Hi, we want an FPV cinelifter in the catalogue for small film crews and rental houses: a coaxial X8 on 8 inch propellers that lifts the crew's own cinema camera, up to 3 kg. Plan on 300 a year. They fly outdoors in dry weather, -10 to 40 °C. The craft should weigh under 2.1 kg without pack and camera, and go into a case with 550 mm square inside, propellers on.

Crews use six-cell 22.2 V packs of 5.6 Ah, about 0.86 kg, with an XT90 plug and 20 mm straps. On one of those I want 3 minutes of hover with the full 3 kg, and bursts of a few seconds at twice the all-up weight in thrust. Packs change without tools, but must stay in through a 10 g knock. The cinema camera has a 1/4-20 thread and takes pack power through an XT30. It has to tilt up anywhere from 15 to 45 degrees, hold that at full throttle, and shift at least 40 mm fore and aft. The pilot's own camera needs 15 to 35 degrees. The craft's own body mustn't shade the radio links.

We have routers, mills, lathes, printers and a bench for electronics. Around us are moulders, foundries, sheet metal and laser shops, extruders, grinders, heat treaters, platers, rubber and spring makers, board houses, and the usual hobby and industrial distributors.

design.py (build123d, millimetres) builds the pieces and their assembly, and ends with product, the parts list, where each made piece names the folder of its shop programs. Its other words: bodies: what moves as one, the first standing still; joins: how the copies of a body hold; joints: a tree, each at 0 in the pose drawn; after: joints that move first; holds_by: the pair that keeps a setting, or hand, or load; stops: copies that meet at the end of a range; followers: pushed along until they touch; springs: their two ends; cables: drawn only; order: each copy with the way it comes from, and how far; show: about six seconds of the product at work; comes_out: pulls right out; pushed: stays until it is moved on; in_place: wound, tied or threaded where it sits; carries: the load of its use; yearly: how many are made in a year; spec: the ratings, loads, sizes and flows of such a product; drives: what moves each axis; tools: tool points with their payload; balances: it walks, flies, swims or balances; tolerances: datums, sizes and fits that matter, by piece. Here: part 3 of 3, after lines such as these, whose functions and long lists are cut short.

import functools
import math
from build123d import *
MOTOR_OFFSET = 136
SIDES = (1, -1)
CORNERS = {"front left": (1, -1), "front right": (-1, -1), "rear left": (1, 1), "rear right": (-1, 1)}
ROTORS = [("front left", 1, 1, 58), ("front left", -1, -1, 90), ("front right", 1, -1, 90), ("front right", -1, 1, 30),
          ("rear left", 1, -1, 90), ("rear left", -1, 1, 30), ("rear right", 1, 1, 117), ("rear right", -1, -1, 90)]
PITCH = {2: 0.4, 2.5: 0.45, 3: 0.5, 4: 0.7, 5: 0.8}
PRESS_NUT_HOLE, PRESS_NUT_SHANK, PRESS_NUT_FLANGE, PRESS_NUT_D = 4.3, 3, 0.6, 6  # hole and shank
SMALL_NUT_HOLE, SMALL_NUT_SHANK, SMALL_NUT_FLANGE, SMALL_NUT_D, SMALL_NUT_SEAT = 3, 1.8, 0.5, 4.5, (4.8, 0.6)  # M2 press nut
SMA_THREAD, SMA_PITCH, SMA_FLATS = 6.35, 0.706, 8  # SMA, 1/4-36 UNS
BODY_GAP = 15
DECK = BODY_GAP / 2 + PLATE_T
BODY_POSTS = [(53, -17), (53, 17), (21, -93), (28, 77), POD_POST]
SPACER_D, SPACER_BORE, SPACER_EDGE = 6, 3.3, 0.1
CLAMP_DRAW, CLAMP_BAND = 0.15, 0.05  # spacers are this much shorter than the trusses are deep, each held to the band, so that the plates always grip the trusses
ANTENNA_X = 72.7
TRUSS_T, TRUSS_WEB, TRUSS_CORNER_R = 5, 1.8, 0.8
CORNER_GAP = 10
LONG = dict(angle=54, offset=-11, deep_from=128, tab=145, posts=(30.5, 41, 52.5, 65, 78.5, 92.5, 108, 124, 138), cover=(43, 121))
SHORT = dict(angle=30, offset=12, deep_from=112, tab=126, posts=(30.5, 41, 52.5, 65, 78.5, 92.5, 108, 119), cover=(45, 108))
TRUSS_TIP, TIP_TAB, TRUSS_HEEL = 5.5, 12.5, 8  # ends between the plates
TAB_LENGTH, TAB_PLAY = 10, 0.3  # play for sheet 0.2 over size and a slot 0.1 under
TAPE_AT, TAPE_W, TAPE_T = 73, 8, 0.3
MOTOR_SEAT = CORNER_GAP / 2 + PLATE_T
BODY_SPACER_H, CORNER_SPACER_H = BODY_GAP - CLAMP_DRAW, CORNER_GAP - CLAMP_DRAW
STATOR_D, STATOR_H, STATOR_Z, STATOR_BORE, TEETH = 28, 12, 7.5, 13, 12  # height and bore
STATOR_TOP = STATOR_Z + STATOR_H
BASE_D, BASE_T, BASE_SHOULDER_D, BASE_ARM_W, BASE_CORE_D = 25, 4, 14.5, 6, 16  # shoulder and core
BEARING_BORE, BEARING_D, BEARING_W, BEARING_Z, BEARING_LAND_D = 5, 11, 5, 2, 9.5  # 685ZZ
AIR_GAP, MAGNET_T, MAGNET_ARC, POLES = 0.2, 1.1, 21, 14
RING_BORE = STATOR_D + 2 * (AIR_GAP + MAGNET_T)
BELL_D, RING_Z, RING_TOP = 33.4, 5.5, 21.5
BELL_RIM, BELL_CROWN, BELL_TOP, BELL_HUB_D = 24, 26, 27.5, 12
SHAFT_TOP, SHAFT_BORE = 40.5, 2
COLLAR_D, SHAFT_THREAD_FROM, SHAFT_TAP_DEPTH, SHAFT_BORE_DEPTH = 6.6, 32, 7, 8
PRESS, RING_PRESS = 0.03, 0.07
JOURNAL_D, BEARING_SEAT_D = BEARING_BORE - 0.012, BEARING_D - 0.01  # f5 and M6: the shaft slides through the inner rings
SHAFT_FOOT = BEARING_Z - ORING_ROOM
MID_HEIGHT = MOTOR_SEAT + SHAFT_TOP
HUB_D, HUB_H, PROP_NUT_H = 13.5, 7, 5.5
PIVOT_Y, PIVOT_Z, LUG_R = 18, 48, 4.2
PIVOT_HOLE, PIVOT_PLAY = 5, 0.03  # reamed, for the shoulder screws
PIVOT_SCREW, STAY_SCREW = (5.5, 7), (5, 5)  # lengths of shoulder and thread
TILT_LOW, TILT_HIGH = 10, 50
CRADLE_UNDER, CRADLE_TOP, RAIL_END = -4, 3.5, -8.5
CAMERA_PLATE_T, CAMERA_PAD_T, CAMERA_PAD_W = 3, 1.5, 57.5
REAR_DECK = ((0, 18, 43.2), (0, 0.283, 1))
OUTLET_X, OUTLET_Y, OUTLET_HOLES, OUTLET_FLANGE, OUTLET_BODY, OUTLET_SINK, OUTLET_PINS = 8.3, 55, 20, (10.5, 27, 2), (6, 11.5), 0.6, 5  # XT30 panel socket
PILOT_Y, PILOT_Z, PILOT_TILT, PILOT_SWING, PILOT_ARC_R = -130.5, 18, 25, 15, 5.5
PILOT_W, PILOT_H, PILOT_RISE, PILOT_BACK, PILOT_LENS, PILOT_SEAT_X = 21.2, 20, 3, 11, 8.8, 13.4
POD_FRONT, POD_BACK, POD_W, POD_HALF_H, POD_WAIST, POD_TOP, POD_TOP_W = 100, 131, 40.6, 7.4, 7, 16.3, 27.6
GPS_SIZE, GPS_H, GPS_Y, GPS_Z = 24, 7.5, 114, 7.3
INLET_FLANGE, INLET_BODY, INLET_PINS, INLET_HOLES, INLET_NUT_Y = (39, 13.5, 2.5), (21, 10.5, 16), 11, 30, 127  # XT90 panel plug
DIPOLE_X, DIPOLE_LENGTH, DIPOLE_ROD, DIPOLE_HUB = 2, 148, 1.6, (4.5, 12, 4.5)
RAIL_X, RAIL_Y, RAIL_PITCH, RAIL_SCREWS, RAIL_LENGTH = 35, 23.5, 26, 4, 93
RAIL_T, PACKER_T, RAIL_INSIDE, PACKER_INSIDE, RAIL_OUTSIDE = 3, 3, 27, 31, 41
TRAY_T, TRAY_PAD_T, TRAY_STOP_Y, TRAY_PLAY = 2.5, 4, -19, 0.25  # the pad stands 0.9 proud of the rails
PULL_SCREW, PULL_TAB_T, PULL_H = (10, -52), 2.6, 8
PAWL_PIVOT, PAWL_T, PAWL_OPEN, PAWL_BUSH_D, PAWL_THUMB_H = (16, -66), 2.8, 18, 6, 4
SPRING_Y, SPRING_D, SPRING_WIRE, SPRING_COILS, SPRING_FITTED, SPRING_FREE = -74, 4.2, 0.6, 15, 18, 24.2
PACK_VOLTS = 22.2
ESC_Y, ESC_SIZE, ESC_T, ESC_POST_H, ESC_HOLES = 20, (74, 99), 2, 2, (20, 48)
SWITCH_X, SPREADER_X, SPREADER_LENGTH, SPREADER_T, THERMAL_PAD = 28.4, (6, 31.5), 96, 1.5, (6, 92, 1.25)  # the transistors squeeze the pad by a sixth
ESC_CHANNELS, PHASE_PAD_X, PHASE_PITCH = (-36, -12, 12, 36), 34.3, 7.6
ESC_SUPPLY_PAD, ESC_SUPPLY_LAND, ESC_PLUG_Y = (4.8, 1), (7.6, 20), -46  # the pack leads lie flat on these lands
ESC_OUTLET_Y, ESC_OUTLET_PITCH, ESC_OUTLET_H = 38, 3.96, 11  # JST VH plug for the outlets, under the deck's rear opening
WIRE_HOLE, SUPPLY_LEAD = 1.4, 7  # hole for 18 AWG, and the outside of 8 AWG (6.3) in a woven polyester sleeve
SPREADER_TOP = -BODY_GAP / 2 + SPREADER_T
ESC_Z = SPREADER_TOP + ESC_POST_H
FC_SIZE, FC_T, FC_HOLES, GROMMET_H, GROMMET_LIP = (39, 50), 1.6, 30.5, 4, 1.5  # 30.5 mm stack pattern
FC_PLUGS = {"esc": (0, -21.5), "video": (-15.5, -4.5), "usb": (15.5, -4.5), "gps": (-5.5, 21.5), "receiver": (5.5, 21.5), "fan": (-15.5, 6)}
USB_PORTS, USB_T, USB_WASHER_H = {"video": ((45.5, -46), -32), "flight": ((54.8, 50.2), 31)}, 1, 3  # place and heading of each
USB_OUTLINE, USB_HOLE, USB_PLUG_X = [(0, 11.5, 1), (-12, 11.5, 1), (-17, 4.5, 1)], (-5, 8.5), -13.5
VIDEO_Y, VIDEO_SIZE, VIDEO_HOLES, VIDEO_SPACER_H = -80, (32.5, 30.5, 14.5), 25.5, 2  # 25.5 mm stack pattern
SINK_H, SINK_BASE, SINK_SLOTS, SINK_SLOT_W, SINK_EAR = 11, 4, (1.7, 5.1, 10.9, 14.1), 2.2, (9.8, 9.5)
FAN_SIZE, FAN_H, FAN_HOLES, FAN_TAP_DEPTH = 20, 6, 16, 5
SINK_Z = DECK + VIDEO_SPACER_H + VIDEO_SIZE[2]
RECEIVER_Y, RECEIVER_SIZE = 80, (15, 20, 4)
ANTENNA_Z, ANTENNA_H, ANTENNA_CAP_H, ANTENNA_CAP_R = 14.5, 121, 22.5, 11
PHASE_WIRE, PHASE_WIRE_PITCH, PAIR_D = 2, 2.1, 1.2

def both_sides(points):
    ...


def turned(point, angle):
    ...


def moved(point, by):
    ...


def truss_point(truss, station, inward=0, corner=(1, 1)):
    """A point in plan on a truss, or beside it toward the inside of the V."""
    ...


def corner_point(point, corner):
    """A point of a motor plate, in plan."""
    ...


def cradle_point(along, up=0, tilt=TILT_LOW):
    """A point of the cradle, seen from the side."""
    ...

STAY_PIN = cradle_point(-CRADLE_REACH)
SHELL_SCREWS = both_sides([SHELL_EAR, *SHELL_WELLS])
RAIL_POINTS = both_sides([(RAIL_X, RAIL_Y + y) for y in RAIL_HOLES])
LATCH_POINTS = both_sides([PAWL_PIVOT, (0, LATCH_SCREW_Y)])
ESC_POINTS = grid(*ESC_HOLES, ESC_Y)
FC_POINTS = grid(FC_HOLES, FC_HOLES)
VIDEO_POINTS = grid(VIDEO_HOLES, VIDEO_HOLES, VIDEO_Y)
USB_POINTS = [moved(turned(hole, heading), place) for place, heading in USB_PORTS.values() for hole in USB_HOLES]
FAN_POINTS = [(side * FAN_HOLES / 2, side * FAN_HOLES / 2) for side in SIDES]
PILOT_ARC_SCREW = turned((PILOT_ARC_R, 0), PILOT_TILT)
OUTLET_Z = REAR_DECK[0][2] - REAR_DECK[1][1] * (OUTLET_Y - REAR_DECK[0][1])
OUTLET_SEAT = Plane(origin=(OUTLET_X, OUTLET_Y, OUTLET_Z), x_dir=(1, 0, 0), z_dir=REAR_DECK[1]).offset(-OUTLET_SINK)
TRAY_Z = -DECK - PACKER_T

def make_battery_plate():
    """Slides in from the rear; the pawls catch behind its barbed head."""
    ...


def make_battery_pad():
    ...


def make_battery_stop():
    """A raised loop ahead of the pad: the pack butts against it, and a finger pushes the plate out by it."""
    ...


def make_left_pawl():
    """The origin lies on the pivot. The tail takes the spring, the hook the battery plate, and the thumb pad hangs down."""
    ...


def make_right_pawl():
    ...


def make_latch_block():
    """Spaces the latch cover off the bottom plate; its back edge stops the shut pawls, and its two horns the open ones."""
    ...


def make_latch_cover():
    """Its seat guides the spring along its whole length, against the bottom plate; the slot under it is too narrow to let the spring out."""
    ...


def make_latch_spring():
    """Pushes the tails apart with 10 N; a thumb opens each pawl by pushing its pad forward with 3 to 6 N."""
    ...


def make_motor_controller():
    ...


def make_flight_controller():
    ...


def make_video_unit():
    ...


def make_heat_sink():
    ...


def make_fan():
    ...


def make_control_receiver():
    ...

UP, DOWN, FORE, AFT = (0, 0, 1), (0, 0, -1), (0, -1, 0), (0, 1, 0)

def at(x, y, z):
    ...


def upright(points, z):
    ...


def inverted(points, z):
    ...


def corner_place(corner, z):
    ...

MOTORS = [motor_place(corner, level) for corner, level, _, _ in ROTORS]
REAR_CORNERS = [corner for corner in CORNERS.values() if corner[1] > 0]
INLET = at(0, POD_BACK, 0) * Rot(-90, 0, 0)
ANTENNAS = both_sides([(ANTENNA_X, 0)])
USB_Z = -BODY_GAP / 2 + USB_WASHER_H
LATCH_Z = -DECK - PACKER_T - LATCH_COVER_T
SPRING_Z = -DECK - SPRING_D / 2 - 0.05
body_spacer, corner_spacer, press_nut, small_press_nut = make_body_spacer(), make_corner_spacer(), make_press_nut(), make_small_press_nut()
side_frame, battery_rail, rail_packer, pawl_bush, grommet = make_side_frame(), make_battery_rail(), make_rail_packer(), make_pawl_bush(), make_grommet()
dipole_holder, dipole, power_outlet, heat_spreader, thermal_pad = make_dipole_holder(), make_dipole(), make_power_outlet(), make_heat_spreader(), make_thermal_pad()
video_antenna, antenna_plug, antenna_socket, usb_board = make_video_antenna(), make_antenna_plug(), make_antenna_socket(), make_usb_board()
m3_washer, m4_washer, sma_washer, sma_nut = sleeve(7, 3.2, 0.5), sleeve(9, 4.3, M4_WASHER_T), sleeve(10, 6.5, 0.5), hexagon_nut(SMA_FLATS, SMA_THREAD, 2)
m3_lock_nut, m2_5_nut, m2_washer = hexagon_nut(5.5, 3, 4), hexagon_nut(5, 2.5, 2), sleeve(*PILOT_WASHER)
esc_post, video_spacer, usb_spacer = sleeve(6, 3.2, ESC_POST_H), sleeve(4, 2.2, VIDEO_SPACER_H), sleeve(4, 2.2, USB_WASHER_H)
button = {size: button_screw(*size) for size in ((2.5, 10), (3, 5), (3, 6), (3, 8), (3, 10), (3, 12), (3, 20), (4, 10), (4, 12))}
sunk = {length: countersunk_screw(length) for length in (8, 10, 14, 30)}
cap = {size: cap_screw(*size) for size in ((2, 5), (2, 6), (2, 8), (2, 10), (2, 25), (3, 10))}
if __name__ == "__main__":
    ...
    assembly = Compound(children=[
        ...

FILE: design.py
        *[INLET * Pos(side * INLET_HOLES / 2, 0, INLET_FLANGE[2]) * button[2.5, 10] for side in SIDES],  # Inlet screw
        *[at(side * INLET_HOLES / 2, INLET_NUT_Y, 0) * Rot(90, 0, 0) * m2_5_nut for side in SIDES],  # Inlet nut

        at(0, ESC_Y, ESC_Z) * make_motor_controller(),  # Motor controller-1
        *[at(0, ESC_Y, -BODY_GAP / 2) * Rot(0, 0, 90 - 90 * side) * heat_spreader for side in SIDES],  # Heat spreader
        *[place * thermal_pad for place in upright(both_sides([(SWITCH_X, ESC_Y)]), SPREADER_TOP)],  # Thermal pad
        *[place * esc_post for place in upright(ESC_POINTS, SPREADER_TOP)],  # Controller post
        *[place * sunk[14] for place in inverted(ESC_POINTS, -DECK)],  # Controller screw
        *[place * m3_lock_nut for place in upright(ESC_POINTS, ESC_Z + ESC_T)],  # Controller nut
        at(0, 0, DECK + GROMMET_H) * make_flight_controller(),  # Flight controller-1
        *[place * grommet for place in upright(FC_POINTS, DECK)],  # Grommet
        *[place * button[3, 12] for place in upright(FC_POINTS, DECK + GROMMET_H + FC_T + GROMMET_LIP)],  # Stack screw
        *[at(*place, USB_Z) * Rot(0, 0, heading) * usb_board for place, heading in USB_PORTS.values()],  # USB board
        *[place * usb_spacer for place in upright(USB_POINTS, -BODY_GAP / 2)],  # USB board spacer
        *[place * cap[2, 8] for place in upright(USB_POINTS, USB_Z + USB_T)],  # USB board screw
        at(0, VIDEO_Y, DECK + VIDEO_SPACER_H) * make_video_unit(),  # Video unit-1
        *[place * video_spacer for place in upright(VIDEO_POINTS, DECK)],  # Video spacer
        *[place * cap[2, 25] for place in upright(VIDEO_POINTS, SINK_Z + SINK_BASE)],  # Video screw
        at(0, VIDEO_Y, SINK_Z) * make_heat_sink(),  # Heat sink-1
        at(0, VIDEO_Y, SINK_Z + SINK_H) * make_fan(),  # Fan-1
        *[at(x, VIDEO_Y + y, SINK_Z + SINK_H + FAN_H) * cap[2, 10] for x, y in FAN_POINTS],  # Fan screw
        at(0, RECEIVER_Y, -BODY_GAP / 2) * make_control_receiver(),  # Control receiver-1
        *[at(side * ANTENNA_X, 0, BODY_GAP / 2) * Rot(0, 0, 90 - 90 * side) * antenna_socket for side in SIDES],  # Antenna socket
        *[place * sma_washer for place in upright(ANTENNAS, DECK)],  # Socket washer
        *[place * sma_nut for place in upright(ANTENNAS, DECK + 0.5)],  # Socket nut
        *[place * antenna_plug for place in upright(ANTENNAS, ANTENNA_Z)],  # Antenna plug
        *[place * video_antenna for place in upright(ANTENNAS, ANTENNA_Z)],  # Video antenna
        *[corner_place(corner, 0) * dipole_holder for corner in REAR_CORNERS],  # Dipole holder
        *[corner_place(corner, 0) * Pos(DIPOLE_X, 0, 0) * dipole for corner in REAR_CORNERS],  # Dipole

        *[at(side * RAIL_X, RAIL_Y, -DECK - PACKER_T / 2) * Rot(0, 90 - 90 * side, 0) * rail_packer for side in SIDES],  # Rail packer
        *[at(side * RAIL_X, RAIL_Y, TRAY_Z - RAIL_T) * Rot(0, 0, 90 - 90 * side) * battery_rail for side in SIDES],  # Battery rail
        *[place * sunk[10] for place in inverted(RAIL_POINTS + LATCH_POINTS[2:], TRAY_Z - RAIL_T)],  # Rail screw
        at(0, 0, TRAY_Z) * make_latch_block(),  # Latch block-1
        at(0, 0, LATCH_Z) * make_latch_cover(),  # Latch cover-1
        *[place * pawl_bush for place in upright(LATCH_POINTS[:2], TRAY_Z)],  # Pawl bush
        *[place * cap[3, 10] for place in inverted(LATCH_POINTS[:2], LATCH_Z)],  # Pawl screw
        at(*PAWL_PIVOT, TRAY_Z + 0.1) * make_left_pawl(),  # Left pawl-1
        at(-PAWL_PIVOT[0], PAWL_PIVOT[1], TRAY_Z + 0.1) * make_right_pawl(),  # Right pawl-1
        at(-SPRING_FITTED / 2, SPRING_Y, SPRING_Z) * Rot(0, 90, 0) * make_latch_spring(),  # Latch spring-1
        at(0, 0, TRAY_Z + 0.1) * make_battery_plate(),  # Battery plate-1
        at(0, 0, TRAY_Z + 0.1 - TRAY_PAD_T) * make_battery_pad(),  # Battery pad-1
        at(0, 0, TRAY_Z + 0.1) * make_battery_stop(),  # Battery stop-1
        *[place * small_press_nut for place in upright(both_sides([PULL_SCREW]), TRAY_Z + 0.1 + TRAY_T - SMALL_NUT_SEAT[1])],  # Small press nut
        *[place * cap[2, 5] for place in inverted(both_sides([PULL_SCREW]), TRAY_Z + 0.1 - PULL_TAB_T)],  # Battery stop screw
    ])


# ---------------------------------------------------------------- Product

def copies(piece, count, first=1):
    return [f"{piece}-{k}" for k in range(first, first + count)]


def share(piece, each, k):
    """The copies of a piece that belong to the k-th motor or corner."""
    return copies(piece, each, each * (k - 1) + 1)


def point(x, y, z):
    return [x, y, z + MID_HEIGHT]


def made(folder, material, finish):
    return {"folder": folder, "material": material, "finish": finish}


def bought(name, finish, material, grams, **more):
    return {"bought": name, "finish": finish, "material": material, "grams": grams, **more}


def thread(male, d, start, end, pitch=None):
    return {"male": male, "d": d, "pitch": pitch or PITCH[d], "from": list(start), "to": list(end)}


def put(pieces, way=UP, travel=30):
    return {"put": [pieces] if isinstance(pieces, str) else pieces, "from": list(way), "travel": travel}


def from_each_side(piece, first=1, travel=20):
    return [put(f"{piece}-{first + k}", (side, 0, 0), travel) for k, side in enumerate(SIDES)]


def cable(d, finish, points, last_body="frame"):
    places = [Vector(point(*p)) for p in points]
    ways = [((places[k] - places[max(k - 1, 0)]) if k else places[1] - places[0]).normalized() + ((places[k + 1] - places[k]) if k + 1 < len(places) else places[k] - places[k - 1]).normalized()
            for k in range(len(places))]
    bodies = ["frame"] * (len(places) - 1) + [last_body]
    return {"d": d, "finish": finish, "through": [[body, list(place), list(way.normalized())] for body, place, way in zip(bodies, places, ways)]}

def phase_wire(corner, level, phase):
    """Upper motors feed down the short truss and lower ones down the long truss. phase: -1, 0 or 1."""
    sx, sy = CORNERS[corner]
    truss, stack = SHORT if level > 0 else LONG, level * phase * PHASE_WIRE_PITCH
    beside = lambda station, inward, z: (*truss_point(truss, station, inward, (sx, sy)), z)
    lead = lambda radius, z: (*[s * (MOTOR_OFFSET + v) for s, v in zip((sx, sy), (-radius, phase * PHASE_WIRE_PITCH)[::level])], level * (MOTOR_SEAT + z))
    in_cover = TRUSS_T / 2 + 1.1
    pad_y = ESC_Y + ESC_CHANNELS[{(-1, 1): 0, (-1, -1): 1, (1, -1): 2, (1, 1): 3}[sy, level]] + phase * PHASE_PITCH
    inside = {(-1, 1): [(34.8, -81, stack), (34.3, -69, stack), (27, -53, stack + 1.5), (25.5 - 2.2 * phase, pad_y - 14, 3.5), (29, pad_y - 3, 3.5)],
              (-1, -1): [(61, -26, stack), (49, -22, stack), (43 + 2.2 * phase, pad_y - 12, 3), (39.5, pad_y - 3, 3.5)],
              (1, -1): [(61, 27, stack), (50, 27 + 2.5 * (phase + 1), stack + 1.5), (40.5, pad_y, 3.5)],
              (1, 1): [(35, 81, stack), (41 - 2.2 * phase, pad_y + 11, 3), (39, pad_y + 3.5, 3.5)]}[sy, level]
    return cable(PHASE_WIRE, "black rubber", [
        lead(10, 4.6), lead(16.5, 3), beside(24, 5.8 - 2.1 * phase, level * (MOTOR_SEAT + 1.9)), beside(34, 6.8 - 2.2 * phase, level * 5.6 + stack / 2),
        beside(truss["cover"][0] - 1, in_cover, stack), beside(truss["cover"][0] + 3, in_cover, stack), beside(truss["cover"][1] - 4, in_cover, stack), beside(truss["cover"][1], in_cover, stack),
        *[(sx * x, y, z) for x, y, z in inside], (sx * (PHASE_PAD_X - 0.3 * (1 if (sy, level) == (-1, 1) else -1)), pad_y, ESC_Z + ESC_T + 2), (sx * PHASE_PAD_X, pad_y, ESC_Z + ESC_T)])


def from_flight_controller(plug, d, points, aside=0):
    top = DECK + GROMMET_H + FC_T
    return cable(d, "black rubber", [(x + aside, y, z) for x, y, z in ((*FC_PLUGS[plug], top + 1), (*FC_PLUGS[plug], top + 6), *points)])


def usb_plug(port):
    place, heading = USB_PORTS[port]
    return *moved(turned((USB_PLUG_X - 2, 0), heading), place), USB_Z + USB_T + 1


def outlet_lead(side, pole):
    """Lies in a loop on the deck, long enough to reach its plug under the lifted shell. pole: -1 for plus, 1 for minus."""
    y, pin, lift = ESC_Y + ESC_OUTLET_Y - side * (1 + pole / 2) * ESC_OUTLET_PITCH, pole * OUTLET_PINS / 2, -1.1 * pole
    loop = [(6, y - 7, 19), (13, 41, 22), (22, 33, 22), (32, 36, 19), (36, 45, 16), (31, 55, 15), (21, 61, 15)]
    points = [(0, y, ESC_Z + ESC_T + ESC_OUTLET_H), (0, y, 14), *[(x, y, z + lift) for x, y, z in loop], (12.5, 57 + pin, 15.5),
              (OUTLET_X, OUTLET_Y - 3 + pin, 21), (OUTLET_X, OUTLET_Y - 1.8 + pin, OUTLET_Z - 6.3 - REAR_DECK[1][1] * pin)]
    return cable(2, "red rubber" if pole < 0 else "black rubber", [(side * x, y, z) for x, y, z in points])


def supply_lead(side):
    """Soldered at both ends, the stiff lead arches through the deck's rear opening, 3 clear of the controller's screw and past the outlets' plug."""
    x, y, lying = ESC_SUPPLY_PAD[0], ESC_Y + ESC_SUPPLY_PAD[1], ESC_Z + ESC_T + SUPPLY_LEAD / 2
    points = [(INLET_PINS / 2, POD_BACK - INLET_BODY[2], 0), (INLET_PINS / 2, 98, 0.3), (6, 82, 1), (8.2, 69, 3), (8.8, 58, 7.8), (8.2, 50, 9.5), (7, 43, 8.8), (5.5, 34, 4.2),
              (x, y + 3, lying), (x, y - 8, lying)]
    return cable(SUPPLY_LEAD, "red rubber" if side > 0 else "black rubber", [(side * x, y, z) for x, y, z in points])


def two_pairs(plug, points):
    """Two leads side by side, one with the supply and one with its return, each twisted with a signal wire where there is one."""
    return [from_flight_controller(plug, PAIR_D, points, side * PAIR_D / 2) for side in SIDES]


CARBON = "phenolic laminate"
GLASS = "FR4"  # glass-epoxy laminate, for the trusses' stiffness
ALLOY, ANODISED, NYLON, STEEL = "aluminium 7075-T6", "#2b2b2d anodised", "#2a2a2c plastic", "stainless steel"
PAD_RUBBER = "rubber CR"
SHELL_PLASTIC, SINK_ALLOY = "PC-ABS", "aluminium 6061-T6"
WEAVE, RUBBER, GOLD = "#303032 plastic", "#232324 rubber", "brass"
ROTOR_NAMES = [f"{corner} {'upper' if level > 0 else 'lower'} rotor" for corner, level, _, _ in ROTORS]
PROPELLERS = [f"{'Anticlockwise' if spin > 0 else 'Clockwise'} propeller-{[row[2] for row in ROTORS[:k]].count(spin) + 1}" for k, (_, _, spin, _) in enumerate(ROTORS)]
POSTS = len(both_sides(BODY_POSTS))
TOP_NUTS = copies("Press nut", len(SHELL_SCREWS + FC_POINTS))
BOTTOM_NUTS = copies("Press nut", len(RAIL_POINTS + LATCH_POINTS), len(TOP_NUTS) + 1)
CORNER_NUTS = [copies("Press nut", 3, len(TOP_NUTS + BOTTOM_NUTS) + 1 + 3 * k) for k in range(4)]
EIGHT = range(1, 9)
CRADLE_UP = [0, *turned((0, 1), -TILT_LOW)]
DECK_UP = list(OUTLET_SEAT.z_dir)
CAMERA_POINT = point(0, *cradle_point(-55, CRADLE_TOP + CAMERA_PAD_T))


def motor_steps(k):
    """One motor, built and screwed to its plate. Each rotor is balanced with putty to G2.5 once its magnets are set."""
    corner, level = (k + 1) // 2, ROTORS[k - 1][1]
    out, back = (0, 0, level), (0, 0, -level)
    bearings = [[f"Bearing outer ring-{n}", f"Bearing inner ring-{n}"] for n in (2 * k - 1, 2 * k)]
    plate = [put(f"Upper motor plate-{corner}"), put(CORNER_NUTS[corner - 1], UP, 10)] if level > 0 else [put(f"Lower motor plate-{corner}")]
    return [{"group": f"rotor {k}", "steps": [put(f"Rotor bell-{k}"), put(f"Motor shaft-{k}", back), put(f"Flux ring-{k}", back), put(share("Magnet", POLES, k), back)]},
            {"group": f"motor {k}", "steps": [put(f"Motor base-{k}"), put(bearings[0], back), put(bearings[1], out), put([f"Stator core-{k}", f"Stator winding-{k}"], out),
                                              put(f"@rotor {k}", out), put(f"Shaft O-ring-{k}", back), put(f"Shaft washer-{k}", back), put(f"Shaft screw, thread lock-{k}", back)]},
            {"group": f"drive {k}", "steps": [*plate, put(f"@motor {k}", out), put(share("Motor screw, thread lock", 4, k), back, 15)]}]


def corner_steps(k):
    """One arm, built in a jig that holds its trusses. Each spacer is slid between the plates and held while its screw goes in."""
    sx, sy = list(CORNERS.values())[k - 1]
    inward = lambda truss: list(Vector(truss_point(truss, 0, 1, (sx, sy))) - Vector(truss_point(truss, 0, 0, (sx, sy))))
    spacers, screws, outboard, inboard = share("Corner spacer", 3, k), share("Corner screw", 3, k), (sx, sy, 0), (-sx, -sy, 0)
    if sy > 0:
        outer = [{"group": f"dipole {k}", "steps": [put(f"Dipole holder-{k - 2}"), put(f"Dipole-{k - 2}", inboard, 15), put(spacers[:2])]}, put(f"@dipole {k}", outboard), put(screws[:2], DOWN, 25)]
    else:
        outer = [step for spacer, screw in zip(spacers[:2], screws) for step in (put(spacer, outboard), put(screw, DOWN, 25))]
    return [{"group": f"arm {k}", "steps": [
        *motor_steps(2 * k - 1), *motor_steps(2 * k), put(f"@drive {2 * k}"), put([f"Long truss-{k}", f"Short truss-{k}"]), put(f"@drive {2 * k - 1}"),
        put(spacers[2], inboard), put(screws[2], DOWN, 25), *outer, put(f"Long wire cover-{k}", inward(LONG), 5), put(f"Short wire cover-{k}", inward(SHORT), 5)]}, put(f"@arm {k}")]


def clamp_faces(*points):
    return [{"at": list(place), "place": CLAMP_BAND} for place in points]


def spacer_tolerance(height):
    face = SPACER_D / 2 - 0.6
    return {"general": "ISO 2768-mK", "datums": [[face, 0, 0]], "features": clamp_faces((face, 0, height))}


def truss_tolerance(truss):
    """The shoulders beside both tabs."""
    root, tip = -truss["deep_from"] - 2, -TIP_TAB - TAB_LENGTH
    return {"general": "ISO 2768-mK", "datums": [[root, -BODY_GAP / 2, 0]], "features": clamp_faces((root, BODY_GAP / 2, 0), (tip, CORNER_GAP / 2, 0), (tip, -CORNER_GAP / 2, 0))}


product = {
    "name": "Coaxial X8 cinelifter FPV drone",
    "yearly": 300,
    "pieces": {
        "Bottom plate": made("bottom_plate", CARBON, WEAVE),
        "Top plate": made("top_plate", CARBON, WEAVE),
        "Long truss": made("long_truss", GLASS, WEAVE),
        "Short truss": made("short_truss", GLASS, WEAVE),
        "Upper motor plate": made("upper_motor_plate", CARBON, WEAVE),
        "Lower motor plate": made("lower_motor_plate", CARBON, WEAVE),
        "Body spacer": {**made("body_spacer", ALLOY, ANODISED), "threads": [thread(False, 3, (0, 0, 0), (0, 0, BODY_SPACER_H))]},
        "Frame spacer": made("frame_spacer", ALLOY, ANODISED),
        "Corner spacer": made("corner_spacer", ALLOY, ANODISED),
        "Long wire cover": made("long_wire_cover", "PA12", NYLON),
        "Short wire cover": made("short_wire_cover", "PA12", NYLON),
        "Motor base": made("motor_base", ALLOY, ANODISED),
        "Rotor bell": made("rotor_bell", ALLOY, ANODISED),
        "Flux ring": made("flux_ring", "mild steel S235", "#242426 paint"),
        "Motor shaft": {**made("motor_shaft", "stainless steel 420", STEEL),
                        "threads": [thread(True, 5, (0, 0, SHAFT_TOP), (0, 0, SHAFT_THREAD_FROM)), thread(False, 3, (0, 0, SHAFT_FOOT), (0, 0, SHAFT_FOOT + SHAFT_TAP_DEPTH))]},
        "Side frame": made("side_frame", ALLOY, ANODISED),
        "Cradle": made("cradle", ALLOY, ANODISED),
        "Stay": made("stay", ALLOY, ANODISED),
        "Camera plate": made("camera_plate", CARBON, WEAVE),
        "Camera pad": made("camera_pad", PAD_RUBBER, RUBBER),
        "Shell": made("shell", SHELL_PLASTIC, NYLON),
        "Nose": made("nose", "PA12", NYLON),
        "Tail pod": made("tail_pod", "PA12", NYLON),
        "Dipole holder": made("dipole_holder", "PA12", NYLON),
        "Motor controller": made("motor_controller", "FR4", "black plastic"),
        "Flight controller": made("flight_controller", "FR4", "black plastic"),
        "USB board": made("usb_board", "FR4", "green"),
        "Heat sink": made("heat_sink", SINK_ALLOY, ANODISED),
        "Heat spreader": made("heat_spreader", SINK_ALLOY, ANODISED),
        "Rail packer": made("rail_packer", CARBON, WEAVE),
        "Battery rail": made("battery_rail", CARBON, WEAVE),
        "Battery plate": made("battery_plate", CARBON, WEAVE),
        "Battery pad": made("battery_pad", PAD_RUBBER, RUBBER),
        "Battery stop": made("battery_stop", "PA12", NYLON),
        "Latch block": made("latch_block", CARBON, WEAVE),
        "Latch cover": made("latch_cover", CARBON, WEAVE),
        "Left pawl": made("left_pawl", ALLOY, "#4a4a4c anodised"),
        "Right pawl": made("right_pawl", ALLOY, "#4a4a4c anodised"),
        "Pawl bush": made("pawl_bush", "stainless steel 303", STEEL),
        "Latch spring": made("latch_spring", "stainless steel 304", STEEL),

        "Stator core": bought("wound stator 2812 12N14P, brushless motor 1150 rpm/V 22.2 V 900 W, sensorless", "#2f3a33 paint", "steel", 23),
        "Stator winding": bought("wound stator 2812 12N14P, brushless motor 1150 rpm/V 22.2 V 900 W, sensorless", "copper", "copper", 17),
        "Magnet": bought("arc magnet N52H 12 x 5.5 x 1.1, nickel plated", STEEL, "neodymium", 0.52),
        "Bearing outer ring": {"bought": "BEARING 685"},
        "Bearing inner ring": {"bought": "BEARING 685"},
        "Shaft O-ring": {"bought": "ORING 5x1"},
        "Anticlockwise propeller": bought("three-blade propeller 8 x 4.6 inch CCW", "#1f1f20 plastic", "PA6-GF30", 11),
        "Clockwise propeller": bought("three-blade propeller 8 x 4.6 inch CW", "#1f1f20 plastic", "PA6-GF30", 11),
        "Propeller nut": bought("low flanged nylon-insert lock nut M5", "#6a6a6c paint", "aluminium", 0.7, threads=[thread(False, 5, (0, 0, 0), (0, 0, PROP_NUT_H))]),
        "Pilot camera": bought("digital FPV camera 21 x 20 with coaxial lead", "#222224 plastic", "PC", 8.5,
                               threads=[thread(False, 2, (side * PILOT_W / 2, *p), (side * (PILOT_W / 2 - 4), *p)) for side in SIDES for p in ((0, 0), PILOT_ARC_SCREW)]),
        "Pilot lens": bought("digital FPV camera 21 x 20 with coaxial lead", "#4b4e53 plastic", "glass", 0.3),
        "Video unit": bought("digital video transmitter 5.8 GHz, 7.4 to 26.4 V 9 W", "#77787a paint", "aluminium", 28),
        "Fan": bought("fan 20 x 20 x 6, 5 V 0.4 W", "black plastic", "PBT", 3),
        "GPS receiver": bought("satellite receiver module 24 x 24 with patch antenna, 5 V 0.3 W", "#333335 plastic", "ABS", 12),
        "Control receiver": bought("two-antenna control receiver 900 MHz, 5 V 0.5 W", "black plastic", "FR4", 3),
        "Video antenna": bought("antenna 5.8 GHz LHCP 120 mm with SMA plug", "#262628 plastic", "ABS", 8),
        "Antenna plug": bought("antenna 5.8 GHz LHCP 120 mm with SMA plug", GOLD, "brass", 2, threads=[thread(False, SMA_THREAD, (0, 0, 0), (0, 0, 4.5), SMA_PITCH)]),
        "Antenna socket": bought("angled SMA bulkhead socket with coaxial lead", GOLD, "brass", 4.5, threads=[thread(True, SMA_THREAD, (0, 0, ANTENNA_Z + 4.5 - BODY_GAP / 2), (0, 0, 1), SMA_PITCH)]),
        "Socket washer": bought("SMA toothed lock washer 6.5 x 10", "blackened steel", "steel", 0.2),
        "Socket nut": bought("SMA panel nut 1/4-36", GOLD, "brass", 0.4, threads=[thread(False, SMA_THREAD, (0, 0, 0), (0, 0, 2), SMA_PITCH)]),
        "Dipole": bought("T dipole antenna 900 MHz with coaxial lead", "#1e1e1f plastic", "PVC", 3.5),
        "Power inlet": bought("XT90 panel plug, 90 A", "#222223 plastic", "PA6", 14),
        "Power outlet": bought("XT30 panel socket, 30 A", "#1c1c1d plastic", "PA6", 2.5),
        "Tape band": bought("self-adhesive cloth harness tape 8 mm", "#3a3a3b fabric", "fabric", 0.1),
        "Grommet": bought("silicone stack grommet M3", "black rubber", "silicone", 0.15),
        "Thermal pad": bought("self-adhesive silicone thermal pad 6 x 92 x 1.25, 6 W/mK", "grey rubber", "silicone", 2),
        "Controller post": bought("nylon spacer 3.2 x 6 x 2", "black plastic", "PA6", 0.05),
        "Video spacer": bought("nylon spacer 2.2 x 4 x 2", "black plastic", "PA6", 0.03),
        "USB board spacer": bought("nylon spacer 2.2 x 4 x 3", "black plastic", "PA6", 0.04),
        "Press nut": bought("knurled press nut M3 for laminate, stainless", "blackened steel", "stainless steel", 0.3, threads=[thread(False, 3, (0, 0, PRESS_NUT_FLANGE), (0, 0, -PRESS_NUT_SHANK))]),
        "Small press nut": bought("knurled press nut M2 for laminate, stainless", "blackened steel", "stainless steel", 0.1,
                                  threads=[thread(False, 2, (0, 0, SMALL_NUT_FLANGE), (0, 0, -SMALL_NUT_SHANK))]),
        "Pilot camera washer": bought("small washer ISO 7092 M2", "blackened steel", "stainless steel", 0.03),
        **{piece: bought(f"button-head shoulder screw {PIVOT_HOLE} x {shoulder}, M4 x {threaded}, stainless", "blackened steel", "stainless steel", 2, threads=[thread(True, 4, (0, 0, 0), (0, 0, -threaded))])
           for piece, (shoulder, threaded) in (("Pivot screw, thread lock", PIVOT_SCREW), ("Stay screw, thread lock", STAY_SCREW))},
        "Clamp washer": {"bought": "ISO7089 M4", "finish": "blackened steel"},
        # The frame, rail, latch and board screws take medium thread lock as well. Those that touch the shell or the pilot camera have a nylon patch,
        # as thread lock cracks their plastics. So have the clamp and index screws, which are set again and again.
        **{piece: {"bought": name} for piece, name in {
            "Body screw": "ISO10642 M3x10", "Long body screw": "ISO10642 M3x30", "Corner screw": "ISO7380 M3x20", "Shaft washer": "ISO7089 M3", "Shaft screw, thread lock": "ISO7380 M3x6",
            "Motor screw, thread lock": "ISO7380 M3x8", "Side frame screw": "ISO7380 M3x10", "Index screw": "ISO7380 M3x5", "Camera plate screw": "ISO10642 M3x8",
            "Clamp screw": "ISO7380 M4x10", "Shell screw": "ISO7380 M3x6", "Outlet insert": "INSERT M2x3", "Outlet screw": "ISO4762 M2x5",
            "Upper nose insert": "INSERT M4x4", "Lower nose insert": "INSERT M3x4", "Upper nose screw": "ISO7380 M4x12", "Lower nose screw": "ISO7380 M3x12",
            "Pilot camera screw": "ISO4762 M2x6", "Inlet screw": "ISO7380 M2.5x10", "Inlet nut": "ISO4032 M2.5", "Controller screw": "ISO10642 M3x14", "Controller nut": "ISO10511 M3",
            "Stack screw": "ISO7380 M3x12", "USB board screw": "ISO4762 M2x8", "Video screw": "ISO4762 M2x25", "Fan screw": "ISO4762 M2x10", "Rail screw": "ISO10642 M3x10",
            "Pawl screw": "ISO4762 M3x10", "Battery stop screw": "ISO4762 M2x5"}.items()},
    },
    "bodies": {
        "frame": ["Bottom plate-1"],
        **{name: [f"Rotor bell-{k}", f"Flux ring-{k}", *share("Magnet", POLES, k), f"Motor shaft-{k}", *share("Bearing inner ring", 2, k), f"Shaft O-ring-{k}", f"Shaft washer-{k}", f"Shaft screw, thread lock-{k}",
                  PROPELLERS[k - 1], f"Propeller nut-{k}"] for k, name in enumerate(ROTOR_NAMES, 1)},
        "cradle": ["Cradle-1", "Camera plate-1", "Camera pad-1", *copies("Camera plate screw", 4), *copies("Pivot screw, thread lock", 2)],
        "stay": ["Stay-1", *copies("Stay screw, thread lock", 2), *copies("Clamp washer", 2), *copies("Clamp screw", 2)],
        "pilot camera": ["Pilot camera-1", "Pilot lens-1", *copies("Pilot camera washer", 4), *copies("Pilot camera screw", 4)],
        "battery plate": ["Battery plate-1", "Battery pad-1", "Battery stop-1", *copies("Small press nut", 2), *copies("Battery stop screw", 2)],
        "left pawl": ["Left pawl-1"],
        "right pawl": ["Right pawl-1"],
    },
    "joins": [
        *[[nut, "Top plate-1", "press"] for nut in TOP_NUTS],
        *[[nut, "Bottom plate-1", "press"] for nut in BOTTOM_NUTS],
        *[[nut, "Battery plate-1", "press"] for nut in copies("Small press nut", 2)],
        ["Latch block-1", "Latch cover-1", "glue"],
        *[[nut, f"Upper motor plate-{k}", "press"] for k, nuts in enumerate(CORNER_NUTS, 1) for nut in nuts],
        *[[f"{size} wire cover-{k}", f"{size} truss-{k}", "glue"] for size in ("Long", "Short") for k in range(1, 5)],  # elastic polyurethane
        *[[f"Tape band-{k}", f"Short truss-{k + 2}", "glue"] for k in (1, 2)],
        *[[ring, f"Motor base-{k}", "press"] for k in EIGHT for ring in share("Bearing outer ring", 2, k)],
        *[[f"Stator core-{k}", f"Motor base-{k}", "glue"] for k in EIGHT],
        *[[f"{piece}-{k}", f"Rotor bell-{k}", "press"] for k in EIGHT for piece in ("Motor shaft", "Flux ring")],
        *[[magnet, f"Flux ring-{k}", "glue"] for k in EIGHT for magnet in share("Magnet", POLES, k)],
        *[[insert, "Shell-1", "press"] for insert in copies("Outlet insert", 4)],  # knurled and set hot
        *[[insert, "Nose-1", "press"] for insert in copies("Upper nose insert", 2) + copies("Lower nose insert", 2)],  # knurled and set hot
        *[[f"Dipole-{k}", f"Dipole holder-{k}", "glue"] for k in (1, 2)],
        *[[f"Thermal pad-{k}", f"Heat spreader-{k}", "glue"] for k in (1, 2)],
        ["Camera pad-1", "Camera plate-1", "glue"], ["Battery pad-1", "Battery plate-1", "glue"],
        ["GPS receiver-1", "Tail pod-1", "glue"], ["Control receiver-1", "Bottom plate-1", "glue"],  # double-sided tape
    ],
    "joints": [
        *[{"name": name, "type": "hinge", "on": "frame", "moves": name, "at": list((motor * Pos(0, 0, STATOR_Z + STATOR_H / 2)).position), "axis": [0, 0, spin]}
          for name, motor, (_, _, spin, _) in zip(ROTOR_NAMES, MOTORS, ROTORS)],
        {"name": "camera tilt", "type": "hinge", "on": "frame", "moves": "cradle", "at": point(0, PIVOT_Y, PIVOT_Z), "axis": [-1, 0, 0], "range": [0, TILT_HIGH - TILT_LOW],
         "holds_by": ["Clamp washer-1", "Side frame-1"]},  # both clamp screws hold it, through the stay
        # The slot lets the stay swing from 0 to 24 degrees; the rest of the range is that of its hinge alone
        {"name": "stay swing", "type": "hinge", "on": "cradle", "moves": "stay", "at": point(0, *STAY_PIN), "axis": [-1, 0, 0], "range": [-1, 30],
         "holds_by": ["Clamp washer-2", "Side frame-2"]},  # it swings freely on its shoulder screws, and the clamped foot holds it
        {"name": "pilot camera tilt", "type": "hinge", "on": "frame", "moves": "pilot camera", "at": point(0, PILOT_Y, PILOT_Z), "axis": [-1, 0, 0], "range": [-PILOT_SWING, PILOT_SWING],
         "holds_by": ["Pilot camera washer-1", "Nose-1"]},  # four screws clamp it, and are slackened to set it
        *[{"name": f"{name} pawl", "type": "hinge", "on": "frame", "moves": f"{name} pawl", "at": point(side * PAWL_PIVOT[0], PAWL_PIVOT[1], TRAY_Z + PACKER_T / 2), "axis": [0, 0, -side],
           "range": [0, PAWL_OPEN]} for name, side in zip(("left", "right"), SIDES)],
        {"name": "battery slide", "type": "slide", "on": "frame", "moves": "battery plate", "at": point(0, RAIL_Y, TRAY_Z + PACKER_T / 2), "axis": [0, 1, 0],
         "range": [0, RAIL_Y + RAIL_LENGTH / 2 - TRAY_STOP_Y],
         "comes_out": True, "after": {"left pawl": PAWL_OPEN, "right pawl": PAWL_OPEN}, "holds_by": ["Left pawl-1", "Battery plate-1"]},  # both pawls hold it
    ],
    "followers": [{"joint": "stay swing", "between": ["Clamp screw-1", "Side frame-1"], "pushed": True}],  # the stay's foot runs in the L slots of both frames
    "stops": [
        {"joint": "camera tilt", "at": TILT_HIGH - TILT_LOW, "between": ["Clamp screw-1", "Side frame-1"]},
        {"joint": "camera tilt", "at": 0, "between": ["Cradle-1", "Side frame-1"]},
        {"joint": "battery slide", "at": 0, "between": ["Battery plate-1", "Rail packer-1"]},
        *[{"joint": "pilot camera tilt", "at": end * PILOT_SWING, "between": ["Pilot camera screw-3", "Nose-1"]} for end in SIDES],
        *[{"joint": f"{name.lower()} pawl", "at": angle, "between": [f"{name} pawl-1", "Latch block-1"]} for name in ("Left", "Right") for angle in (0, PAWL_OPEN)],
    ],
    "springs": [{"copy": "Latch spring-1", "from": ["right pawl", point(-SPRING_FITTED / 2, SPRING_Y, SPRING_Z)], "to": ["left pawl", point(SPRING_FITTED / 2, SPRING_Y, SPRING_Z)]}],
    # 0.0083 N m/A: 22 A lasting and 50 A at peak. The speed is that under full load, 20,000 rpm and 30 N of thrust; unloaded it is 25,500 rpm.
    "drives": [{"joint": name, "by": [f"Stator core-{k}", f"Rotor bell-{k}"], "rated": 0.18, "peak": 0.42, "speed": 120000} for k, name in enumerate(ROTOR_NAMES, 1)],
    "tools": [{"on": "Camera pad-1", "at": CAMERA_POINT, "payload_kg": 3}],
    "balances": True,  # it flies
    "carries": [{"on": ["Camera pad-1"], "newtons": 30}],
    # Each cable is drawn as one core, and the ribbon to the flight controller by its thickness
    # Rails
    #   22.2 V (25.2 V full): the operator's six-cell 5.6 Ah pack, through the XT90 inlet and two 8 AWG leads to the motor controller.
    #     A bridge draws its motor's current times its duty: all eight at their rated 22 A (13,000 rpm, duty 0.6) take 105 A from the pack.
    #     A hover with the 3 kg camera puts 750 W into the air and takes about 80 A. The bridges report their currents over DShot,
    #     and the flight controller holds their sum to the plug's 90 A, but for bursts of some seconds.
    #     It feeds eight bridges, the two XT30 outlets (fused at 10 A; the camera takes its power through its own regulator), and by the ribbon (fused at 2 A) the flight controller.
    #     Each bridge's controller makes its own gate drive and logic supplies from it.
    #   12 V 1 A: converter on the flight controller, for the video unit (0.75 A).
    #   5 V 0.5 A: converter on the flight controller, for the fan, the satellite receiver and the control receiver; 3.3 V from it for processor, gyroscope, barometer and log.
    # Loads
    #   Each motor: its own bridge, by three 18 AWG wires along a truss, 7 A in a hover without a camera and 50 A in bursts of some seconds.
    #     Its shunt limits it to that, and shuts the bridge if the propeller is blocked. No brakes or encoders: the bridges sense back voltage and brake electrically.
    #   Pilot camera: coaxial lead to the video unit. Video antennas: two coaxial leads to the SMA sockets. Dipoles: two coaxial leads to the control receiver.
    #   Fan, receivers, video unit and rear USB board: one keyed plug each on the flight controller. The front USB board leads to the video unit.
    #     The fan's has 2 pins, the USB board's 5 and the video unit's 6; only the two receivers share a size, and they share its pin-out.
    #   The pack has no main fuse, as on all such craft; the flight controller measures its voltage, counts its charge and warns the pilot.
    #   Stop: the pilot disarms by radio, loss of signal does the same, and pulling the XT90 plug isolates the pack.
    "cables": [
        *[phase_wire(corner, level, phase) for corner, level, _, _ in ROTORS for phase in (-1, 0, 1)],
        *[supply_lead(side) for side in SIDES],
        *[outlet_lead(side, pole) for side in SIDES for pole in (-1, 1)],
        from_flight_controller("esc", 1.2, [(0, -27, 29), (0, -36, 24), (0, -39, 9), (0, -34, 0), (0, ESC_Y + ESC_PLUG_Y - 3, ESC_Z + ESC_T + 1)]),
        *two_pairs("video", [(-14, -12, 30), (-10, -35, 29), (-2, -55, 24), (0, VIDEO_Y + VIDEO_SIZE[1] / 2, 23)]),
        *two_pairs("fan", [(-12, -1, 32), (-8, -35, 33), (-5, -59, 34), (-4, -63.5, 39), (-4, VIDEO_Y + FAN_SIZE / 2, SINK_Z + SINK_H + 3)]),
        from_flight_controller("usb", 2, [(16, 3, 30), (15, 22, 27), (13.5, 33, 18), (14.5, 42, 8.5), (22, 43, 5.8), (32, 40, 5.5), (38, 41.5, 2), usb_plug("flight")]),
        cable(2, "black rubber", [(11, VIDEO_Y + VIDEO_SIZE[1] / 2, 20), (11, -56, 19), (11.5, -45, 9), (14, -38, -1), (22, -34, -2.5), usb_plug("video")]),
        *two_pairs("gps", [(-5, 28, 29), (-4, 40, 18), (-6.5, 52, 15), (-6.5, 64, 13.5), (-7.5, 76, 13.5), (-6, 92, 14), (-5, GPS_Y - GPS_SIZE / 2, GPS_Z + 5)]),
        *two_pairs("receiver", [(5, 28, 29), (4, 40, 18), (6, 54, 15), (3, 64, 14), (0.5, 67, 10.5), (0, 67.2, 5), (0, RECEIVER_Y - 6, RECEIVER_SIZE[2] - BODY_GAP / 2)]),
        cable(1.8, "black rubber", [(0, VIDEO_Y - VIDEO_SIZE[1] / 2, 22), (0, -102, 20), (0, -109, 12), (0, -114, 13), (0, *moved(turned((PILOT_BACK, PILOT_RISE), -PILOT_TILT), (PILOT_Y, PILOT_Z)))], "pilot camera"),
        *[cable(1.4, "black rubber", [(side * x, y, z) for x, y, z in ((7, VIDEO_Y + VIDEO_SIZE[1] / 2, 18), (7, -57, 16.5), (8, -50, 8), (17, -36, 5), (24, -22, 4.5), (24.5, -9, 4), (32, -3, 4.5), (50, 0, 3),
                                                                      (ANTENNA_X - 8, 0, BODY_GAP / 2 - 5))]) for side in SIDES],
        *[cable(1.1, "black rubber", [*[(sx * x, y, z) for x, y, z in ((RECEIVER_SIZE[0] / 2, 73, -5.5), (20, 71.5, -5.5), (33, 72, -5.5), (38.5, 81, -3))],
                                      *[(*truss_point(SHORT, station, inward, (sx, sy)), 0) for station, inward in ((112, 7), (104, 6.5), (TAPE_AT, 6.4), (48, 6.4), (30, 11))],
                                      (*corner_point((DIPOLE_X - DIPOLE_HUB[0] / 2, 0), (sx, sy)), 0)]) for sx, sy in REAR_CORNERS],
    ],
    "order": [
        put("Bottom plate-1"), put(BOTTOM_NUTS),
        put(copies("Controller screw", 4), DOWN), put(copies("Heat spreader", 2)), put(copies("Thermal pad", 2)), put(copies("Controller post", 4)), put("Motor controller-1"), put(copies("Controller nut", 4)),
        put(copies("USB board spacer", 4)), put(copies("USB board", 2)), put(copies("USB board screw", 4)), put("Control receiver-1"),
        *[step for k in range(1, POSTS + 1) for step in (put(f"Body spacer-{k}"), put(f"Body screw-{k}", DOWN))],
        # A flat jig carries the bottom plate and the four arms until the deck is screwed down
        *[step for k in range(1, 5) for step in corner_steps(k)],
        {"group": "tail", "steps": [put("Tail pod-1"), *from_each_side("Inlet nut"), put("Power inlet-1", AFT), put(copies("Inlet screw", 2), AFT), put("GPS receiver-1", FORE, 45)]},
        put("@tail"),
        # The phase wires and the pack leads are soldered now, from above, while the motor controller lies open
        {"group": "stack", "steps": [put("Flight controller-1"), put(copies("Grommet", 4), DOWN)]},
        {"group": "deck", "steps": [
            put("Top plate-1"), put(TOP_NUTS, DOWN),
            put("@stack"), put(copies("Stack screw", 4)),
            put(copies("Video spacer", 4)), put("Video unit-1"), put("Heat sink-1"), put(copies("Video screw", 4)), put("Fan-1"), put(copies("Fan screw", 2)),
            put(copies("Antenna socket", 2), DOWN), put(copies("Socket washer", 2)), put(copies("Socket nut", 2)),
            put(copies("Side frame", 2)), put(copies("Side frame screw", 4), DOWN)]},
        put("@deck"), put(copies("Body screw", POSTS, POSTS + 1)),
        *[step for k, side in enumerate(SIDES, 1) for step in (put(f"Frame spacer-{k}", (side, 0, 0), 15), put(f"Long body screw-{k}", DOWN, 35))],
        {"put": copies("Tape band", 2), "in_place": "wound"},
        {"group": "nose", "steps": [put("Nose-1"), *from_each_side("Upper nose insert"), *from_each_side("Lower nose insert"), put(["Pilot camera-1", "Pilot lens-1"], FORE),
                                    *[step for piece in ("Pilot camera washer", "Pilot camera screw") for first in (1, 3) for step in from_each_side(piece, first)]]},
        put("@nose", FORE, 45),
        {"group": "shell", "steps": [put("Shell-1"), put(copies("Outlet insert", 4), DECK_UP), put(copies("Power outlet", 2), DECK_UP), put(copies("Outlet screw", 4), DECK_UP)]},
        put("@shell", UP, 60), put(copies("Shell screw", 5)), *from_each_side("Upper nose screw"), *from_each_side("Lower nose screw"), *from_each_side("Index screw"),
        {"group": "mount", "steps": [put("Cradle-1"), put("Camera plate-1", CRADLE_UP), put(copies("Camera plate screw", 4), CRADLE_UP), put("Camera pad-1", CRADLE_UP),
                                     put("Stay-1", DOWN), *from_each_side("Stay screw, thread lock")]},
        put("@mount", UP, 60), *from_each_side("Pivot screw, thread lock"), *from_each_side("Clamp washer", travel=45), *from_each_side("Clamp screw", travel=45),
        put(copies("Rail packer", 2), DOWN), put(copies("Battery rail", 2), DOWN), put(copies("Rail screw", 8), DOWN),
        {"group": "tray", "steps": [put("Battery plate-1"), put(copies("Small press nut", 2)), put("Battery pad-1", DOWN), put("Battery stop-1", DOWN), put(copies("Battery stop screw", 2), DOWN)]},
        put("@tray", AFT, 170),
        {"group": "latch", "steps": [put("Latch cover-1"), put("Latch block-1")]},
        put(copies("Pawl bush", 2), DOWN), put(["Left pawl-1", "Right pawl-1"], DOWN), put("Latch spring-1", DOWN), put("@latch", DOWN),
        put([*copies("Pawl screw", 2), "Rail screw-9"], DOWN),
        *[put([f"Antenna plug-{k}", f"Video antenna-{k}"]) for k in (1, 2)],
        *[step for level in SIDES for step in (put([PROPELLERS[k - 1] for k in EIGHT if ROTORS[k - 1][1] == level], (0, 0, level)),
                                               put([f"Propeller nut-{k}" for k in EIGHT if ROTORS[k - 1][1] == level], (0, 0, level)))],
    ],
    "tolerances": {
        "Long truss": truss_tolerance(LONG), "Short truss": truss_tolerance(SHORT),
        "Body spacer": spacer_tolerance(BODY_SPACER_H), "Frame spacer": spacer_tolerance(BODY_SPACER_H), "Corner spacer": spacer_tolerance(CORNER_SPACER_H),
        "Motor base": {"general": "ISO 2768-mK", "datums": [[BASE_CORE_D / 2 - 1, 0, 0], [BEARING_SEAT_D / 2, 0, BEARING_Z + 1]],
                       "features": [{"at": [BEARING_SEAT_D / 2, 0, z], "size": "JS6", "position": 0.02, "ra": 0.8} for z in (BEARING_Z + 1, STATOR_TOP - 1)]},
        "Rotor bell": {"general": "ISO 2768-mK", "datums": [[BELL_HUB_D / 2 - 1, 0, BELL_TOP], [BEARING_BORE / 2, 0, BELL_CROWN]],
                       "features": [{"at": [BEARING_BORE / 2, 0, BELL_CROWN], "size": "H6"}, {"at": [(RING_BORE + RING_PRESS) / 2, 0, RING_TOP - 1], "size": "js6", "position": 0.02}]},
        "Flux ring": {"general": "ISO 2768-mK", "datums": [[BELL_D / 2 - 0.3, 0, RING_TOP], [RING_BORE / 2, 0, RING_TOP - 1]],
                      "features": [{"at": [RING_BORE / 2, 0, RING_TOP - 1], "size": "JS6"}]},
    },
    "show": [
        {"move": {"camera tilt": 40, "pilot camera tilt": PILOT_SWING}, "seconds": 1.5},
        {"move": {"camera tilt": 15, "pilot camera tilt": 0}, "seconds": 1},
        {"move": {name: 1440 for name in ROTOR_NAMES}, "seconds": 3.5, "steady": True},
    ],
    "spec": {"grams": 1864, "volts": PACK_VOLTS, "celsius": [-10, 40], "use": "outdoor", "rpm": 20000},
}
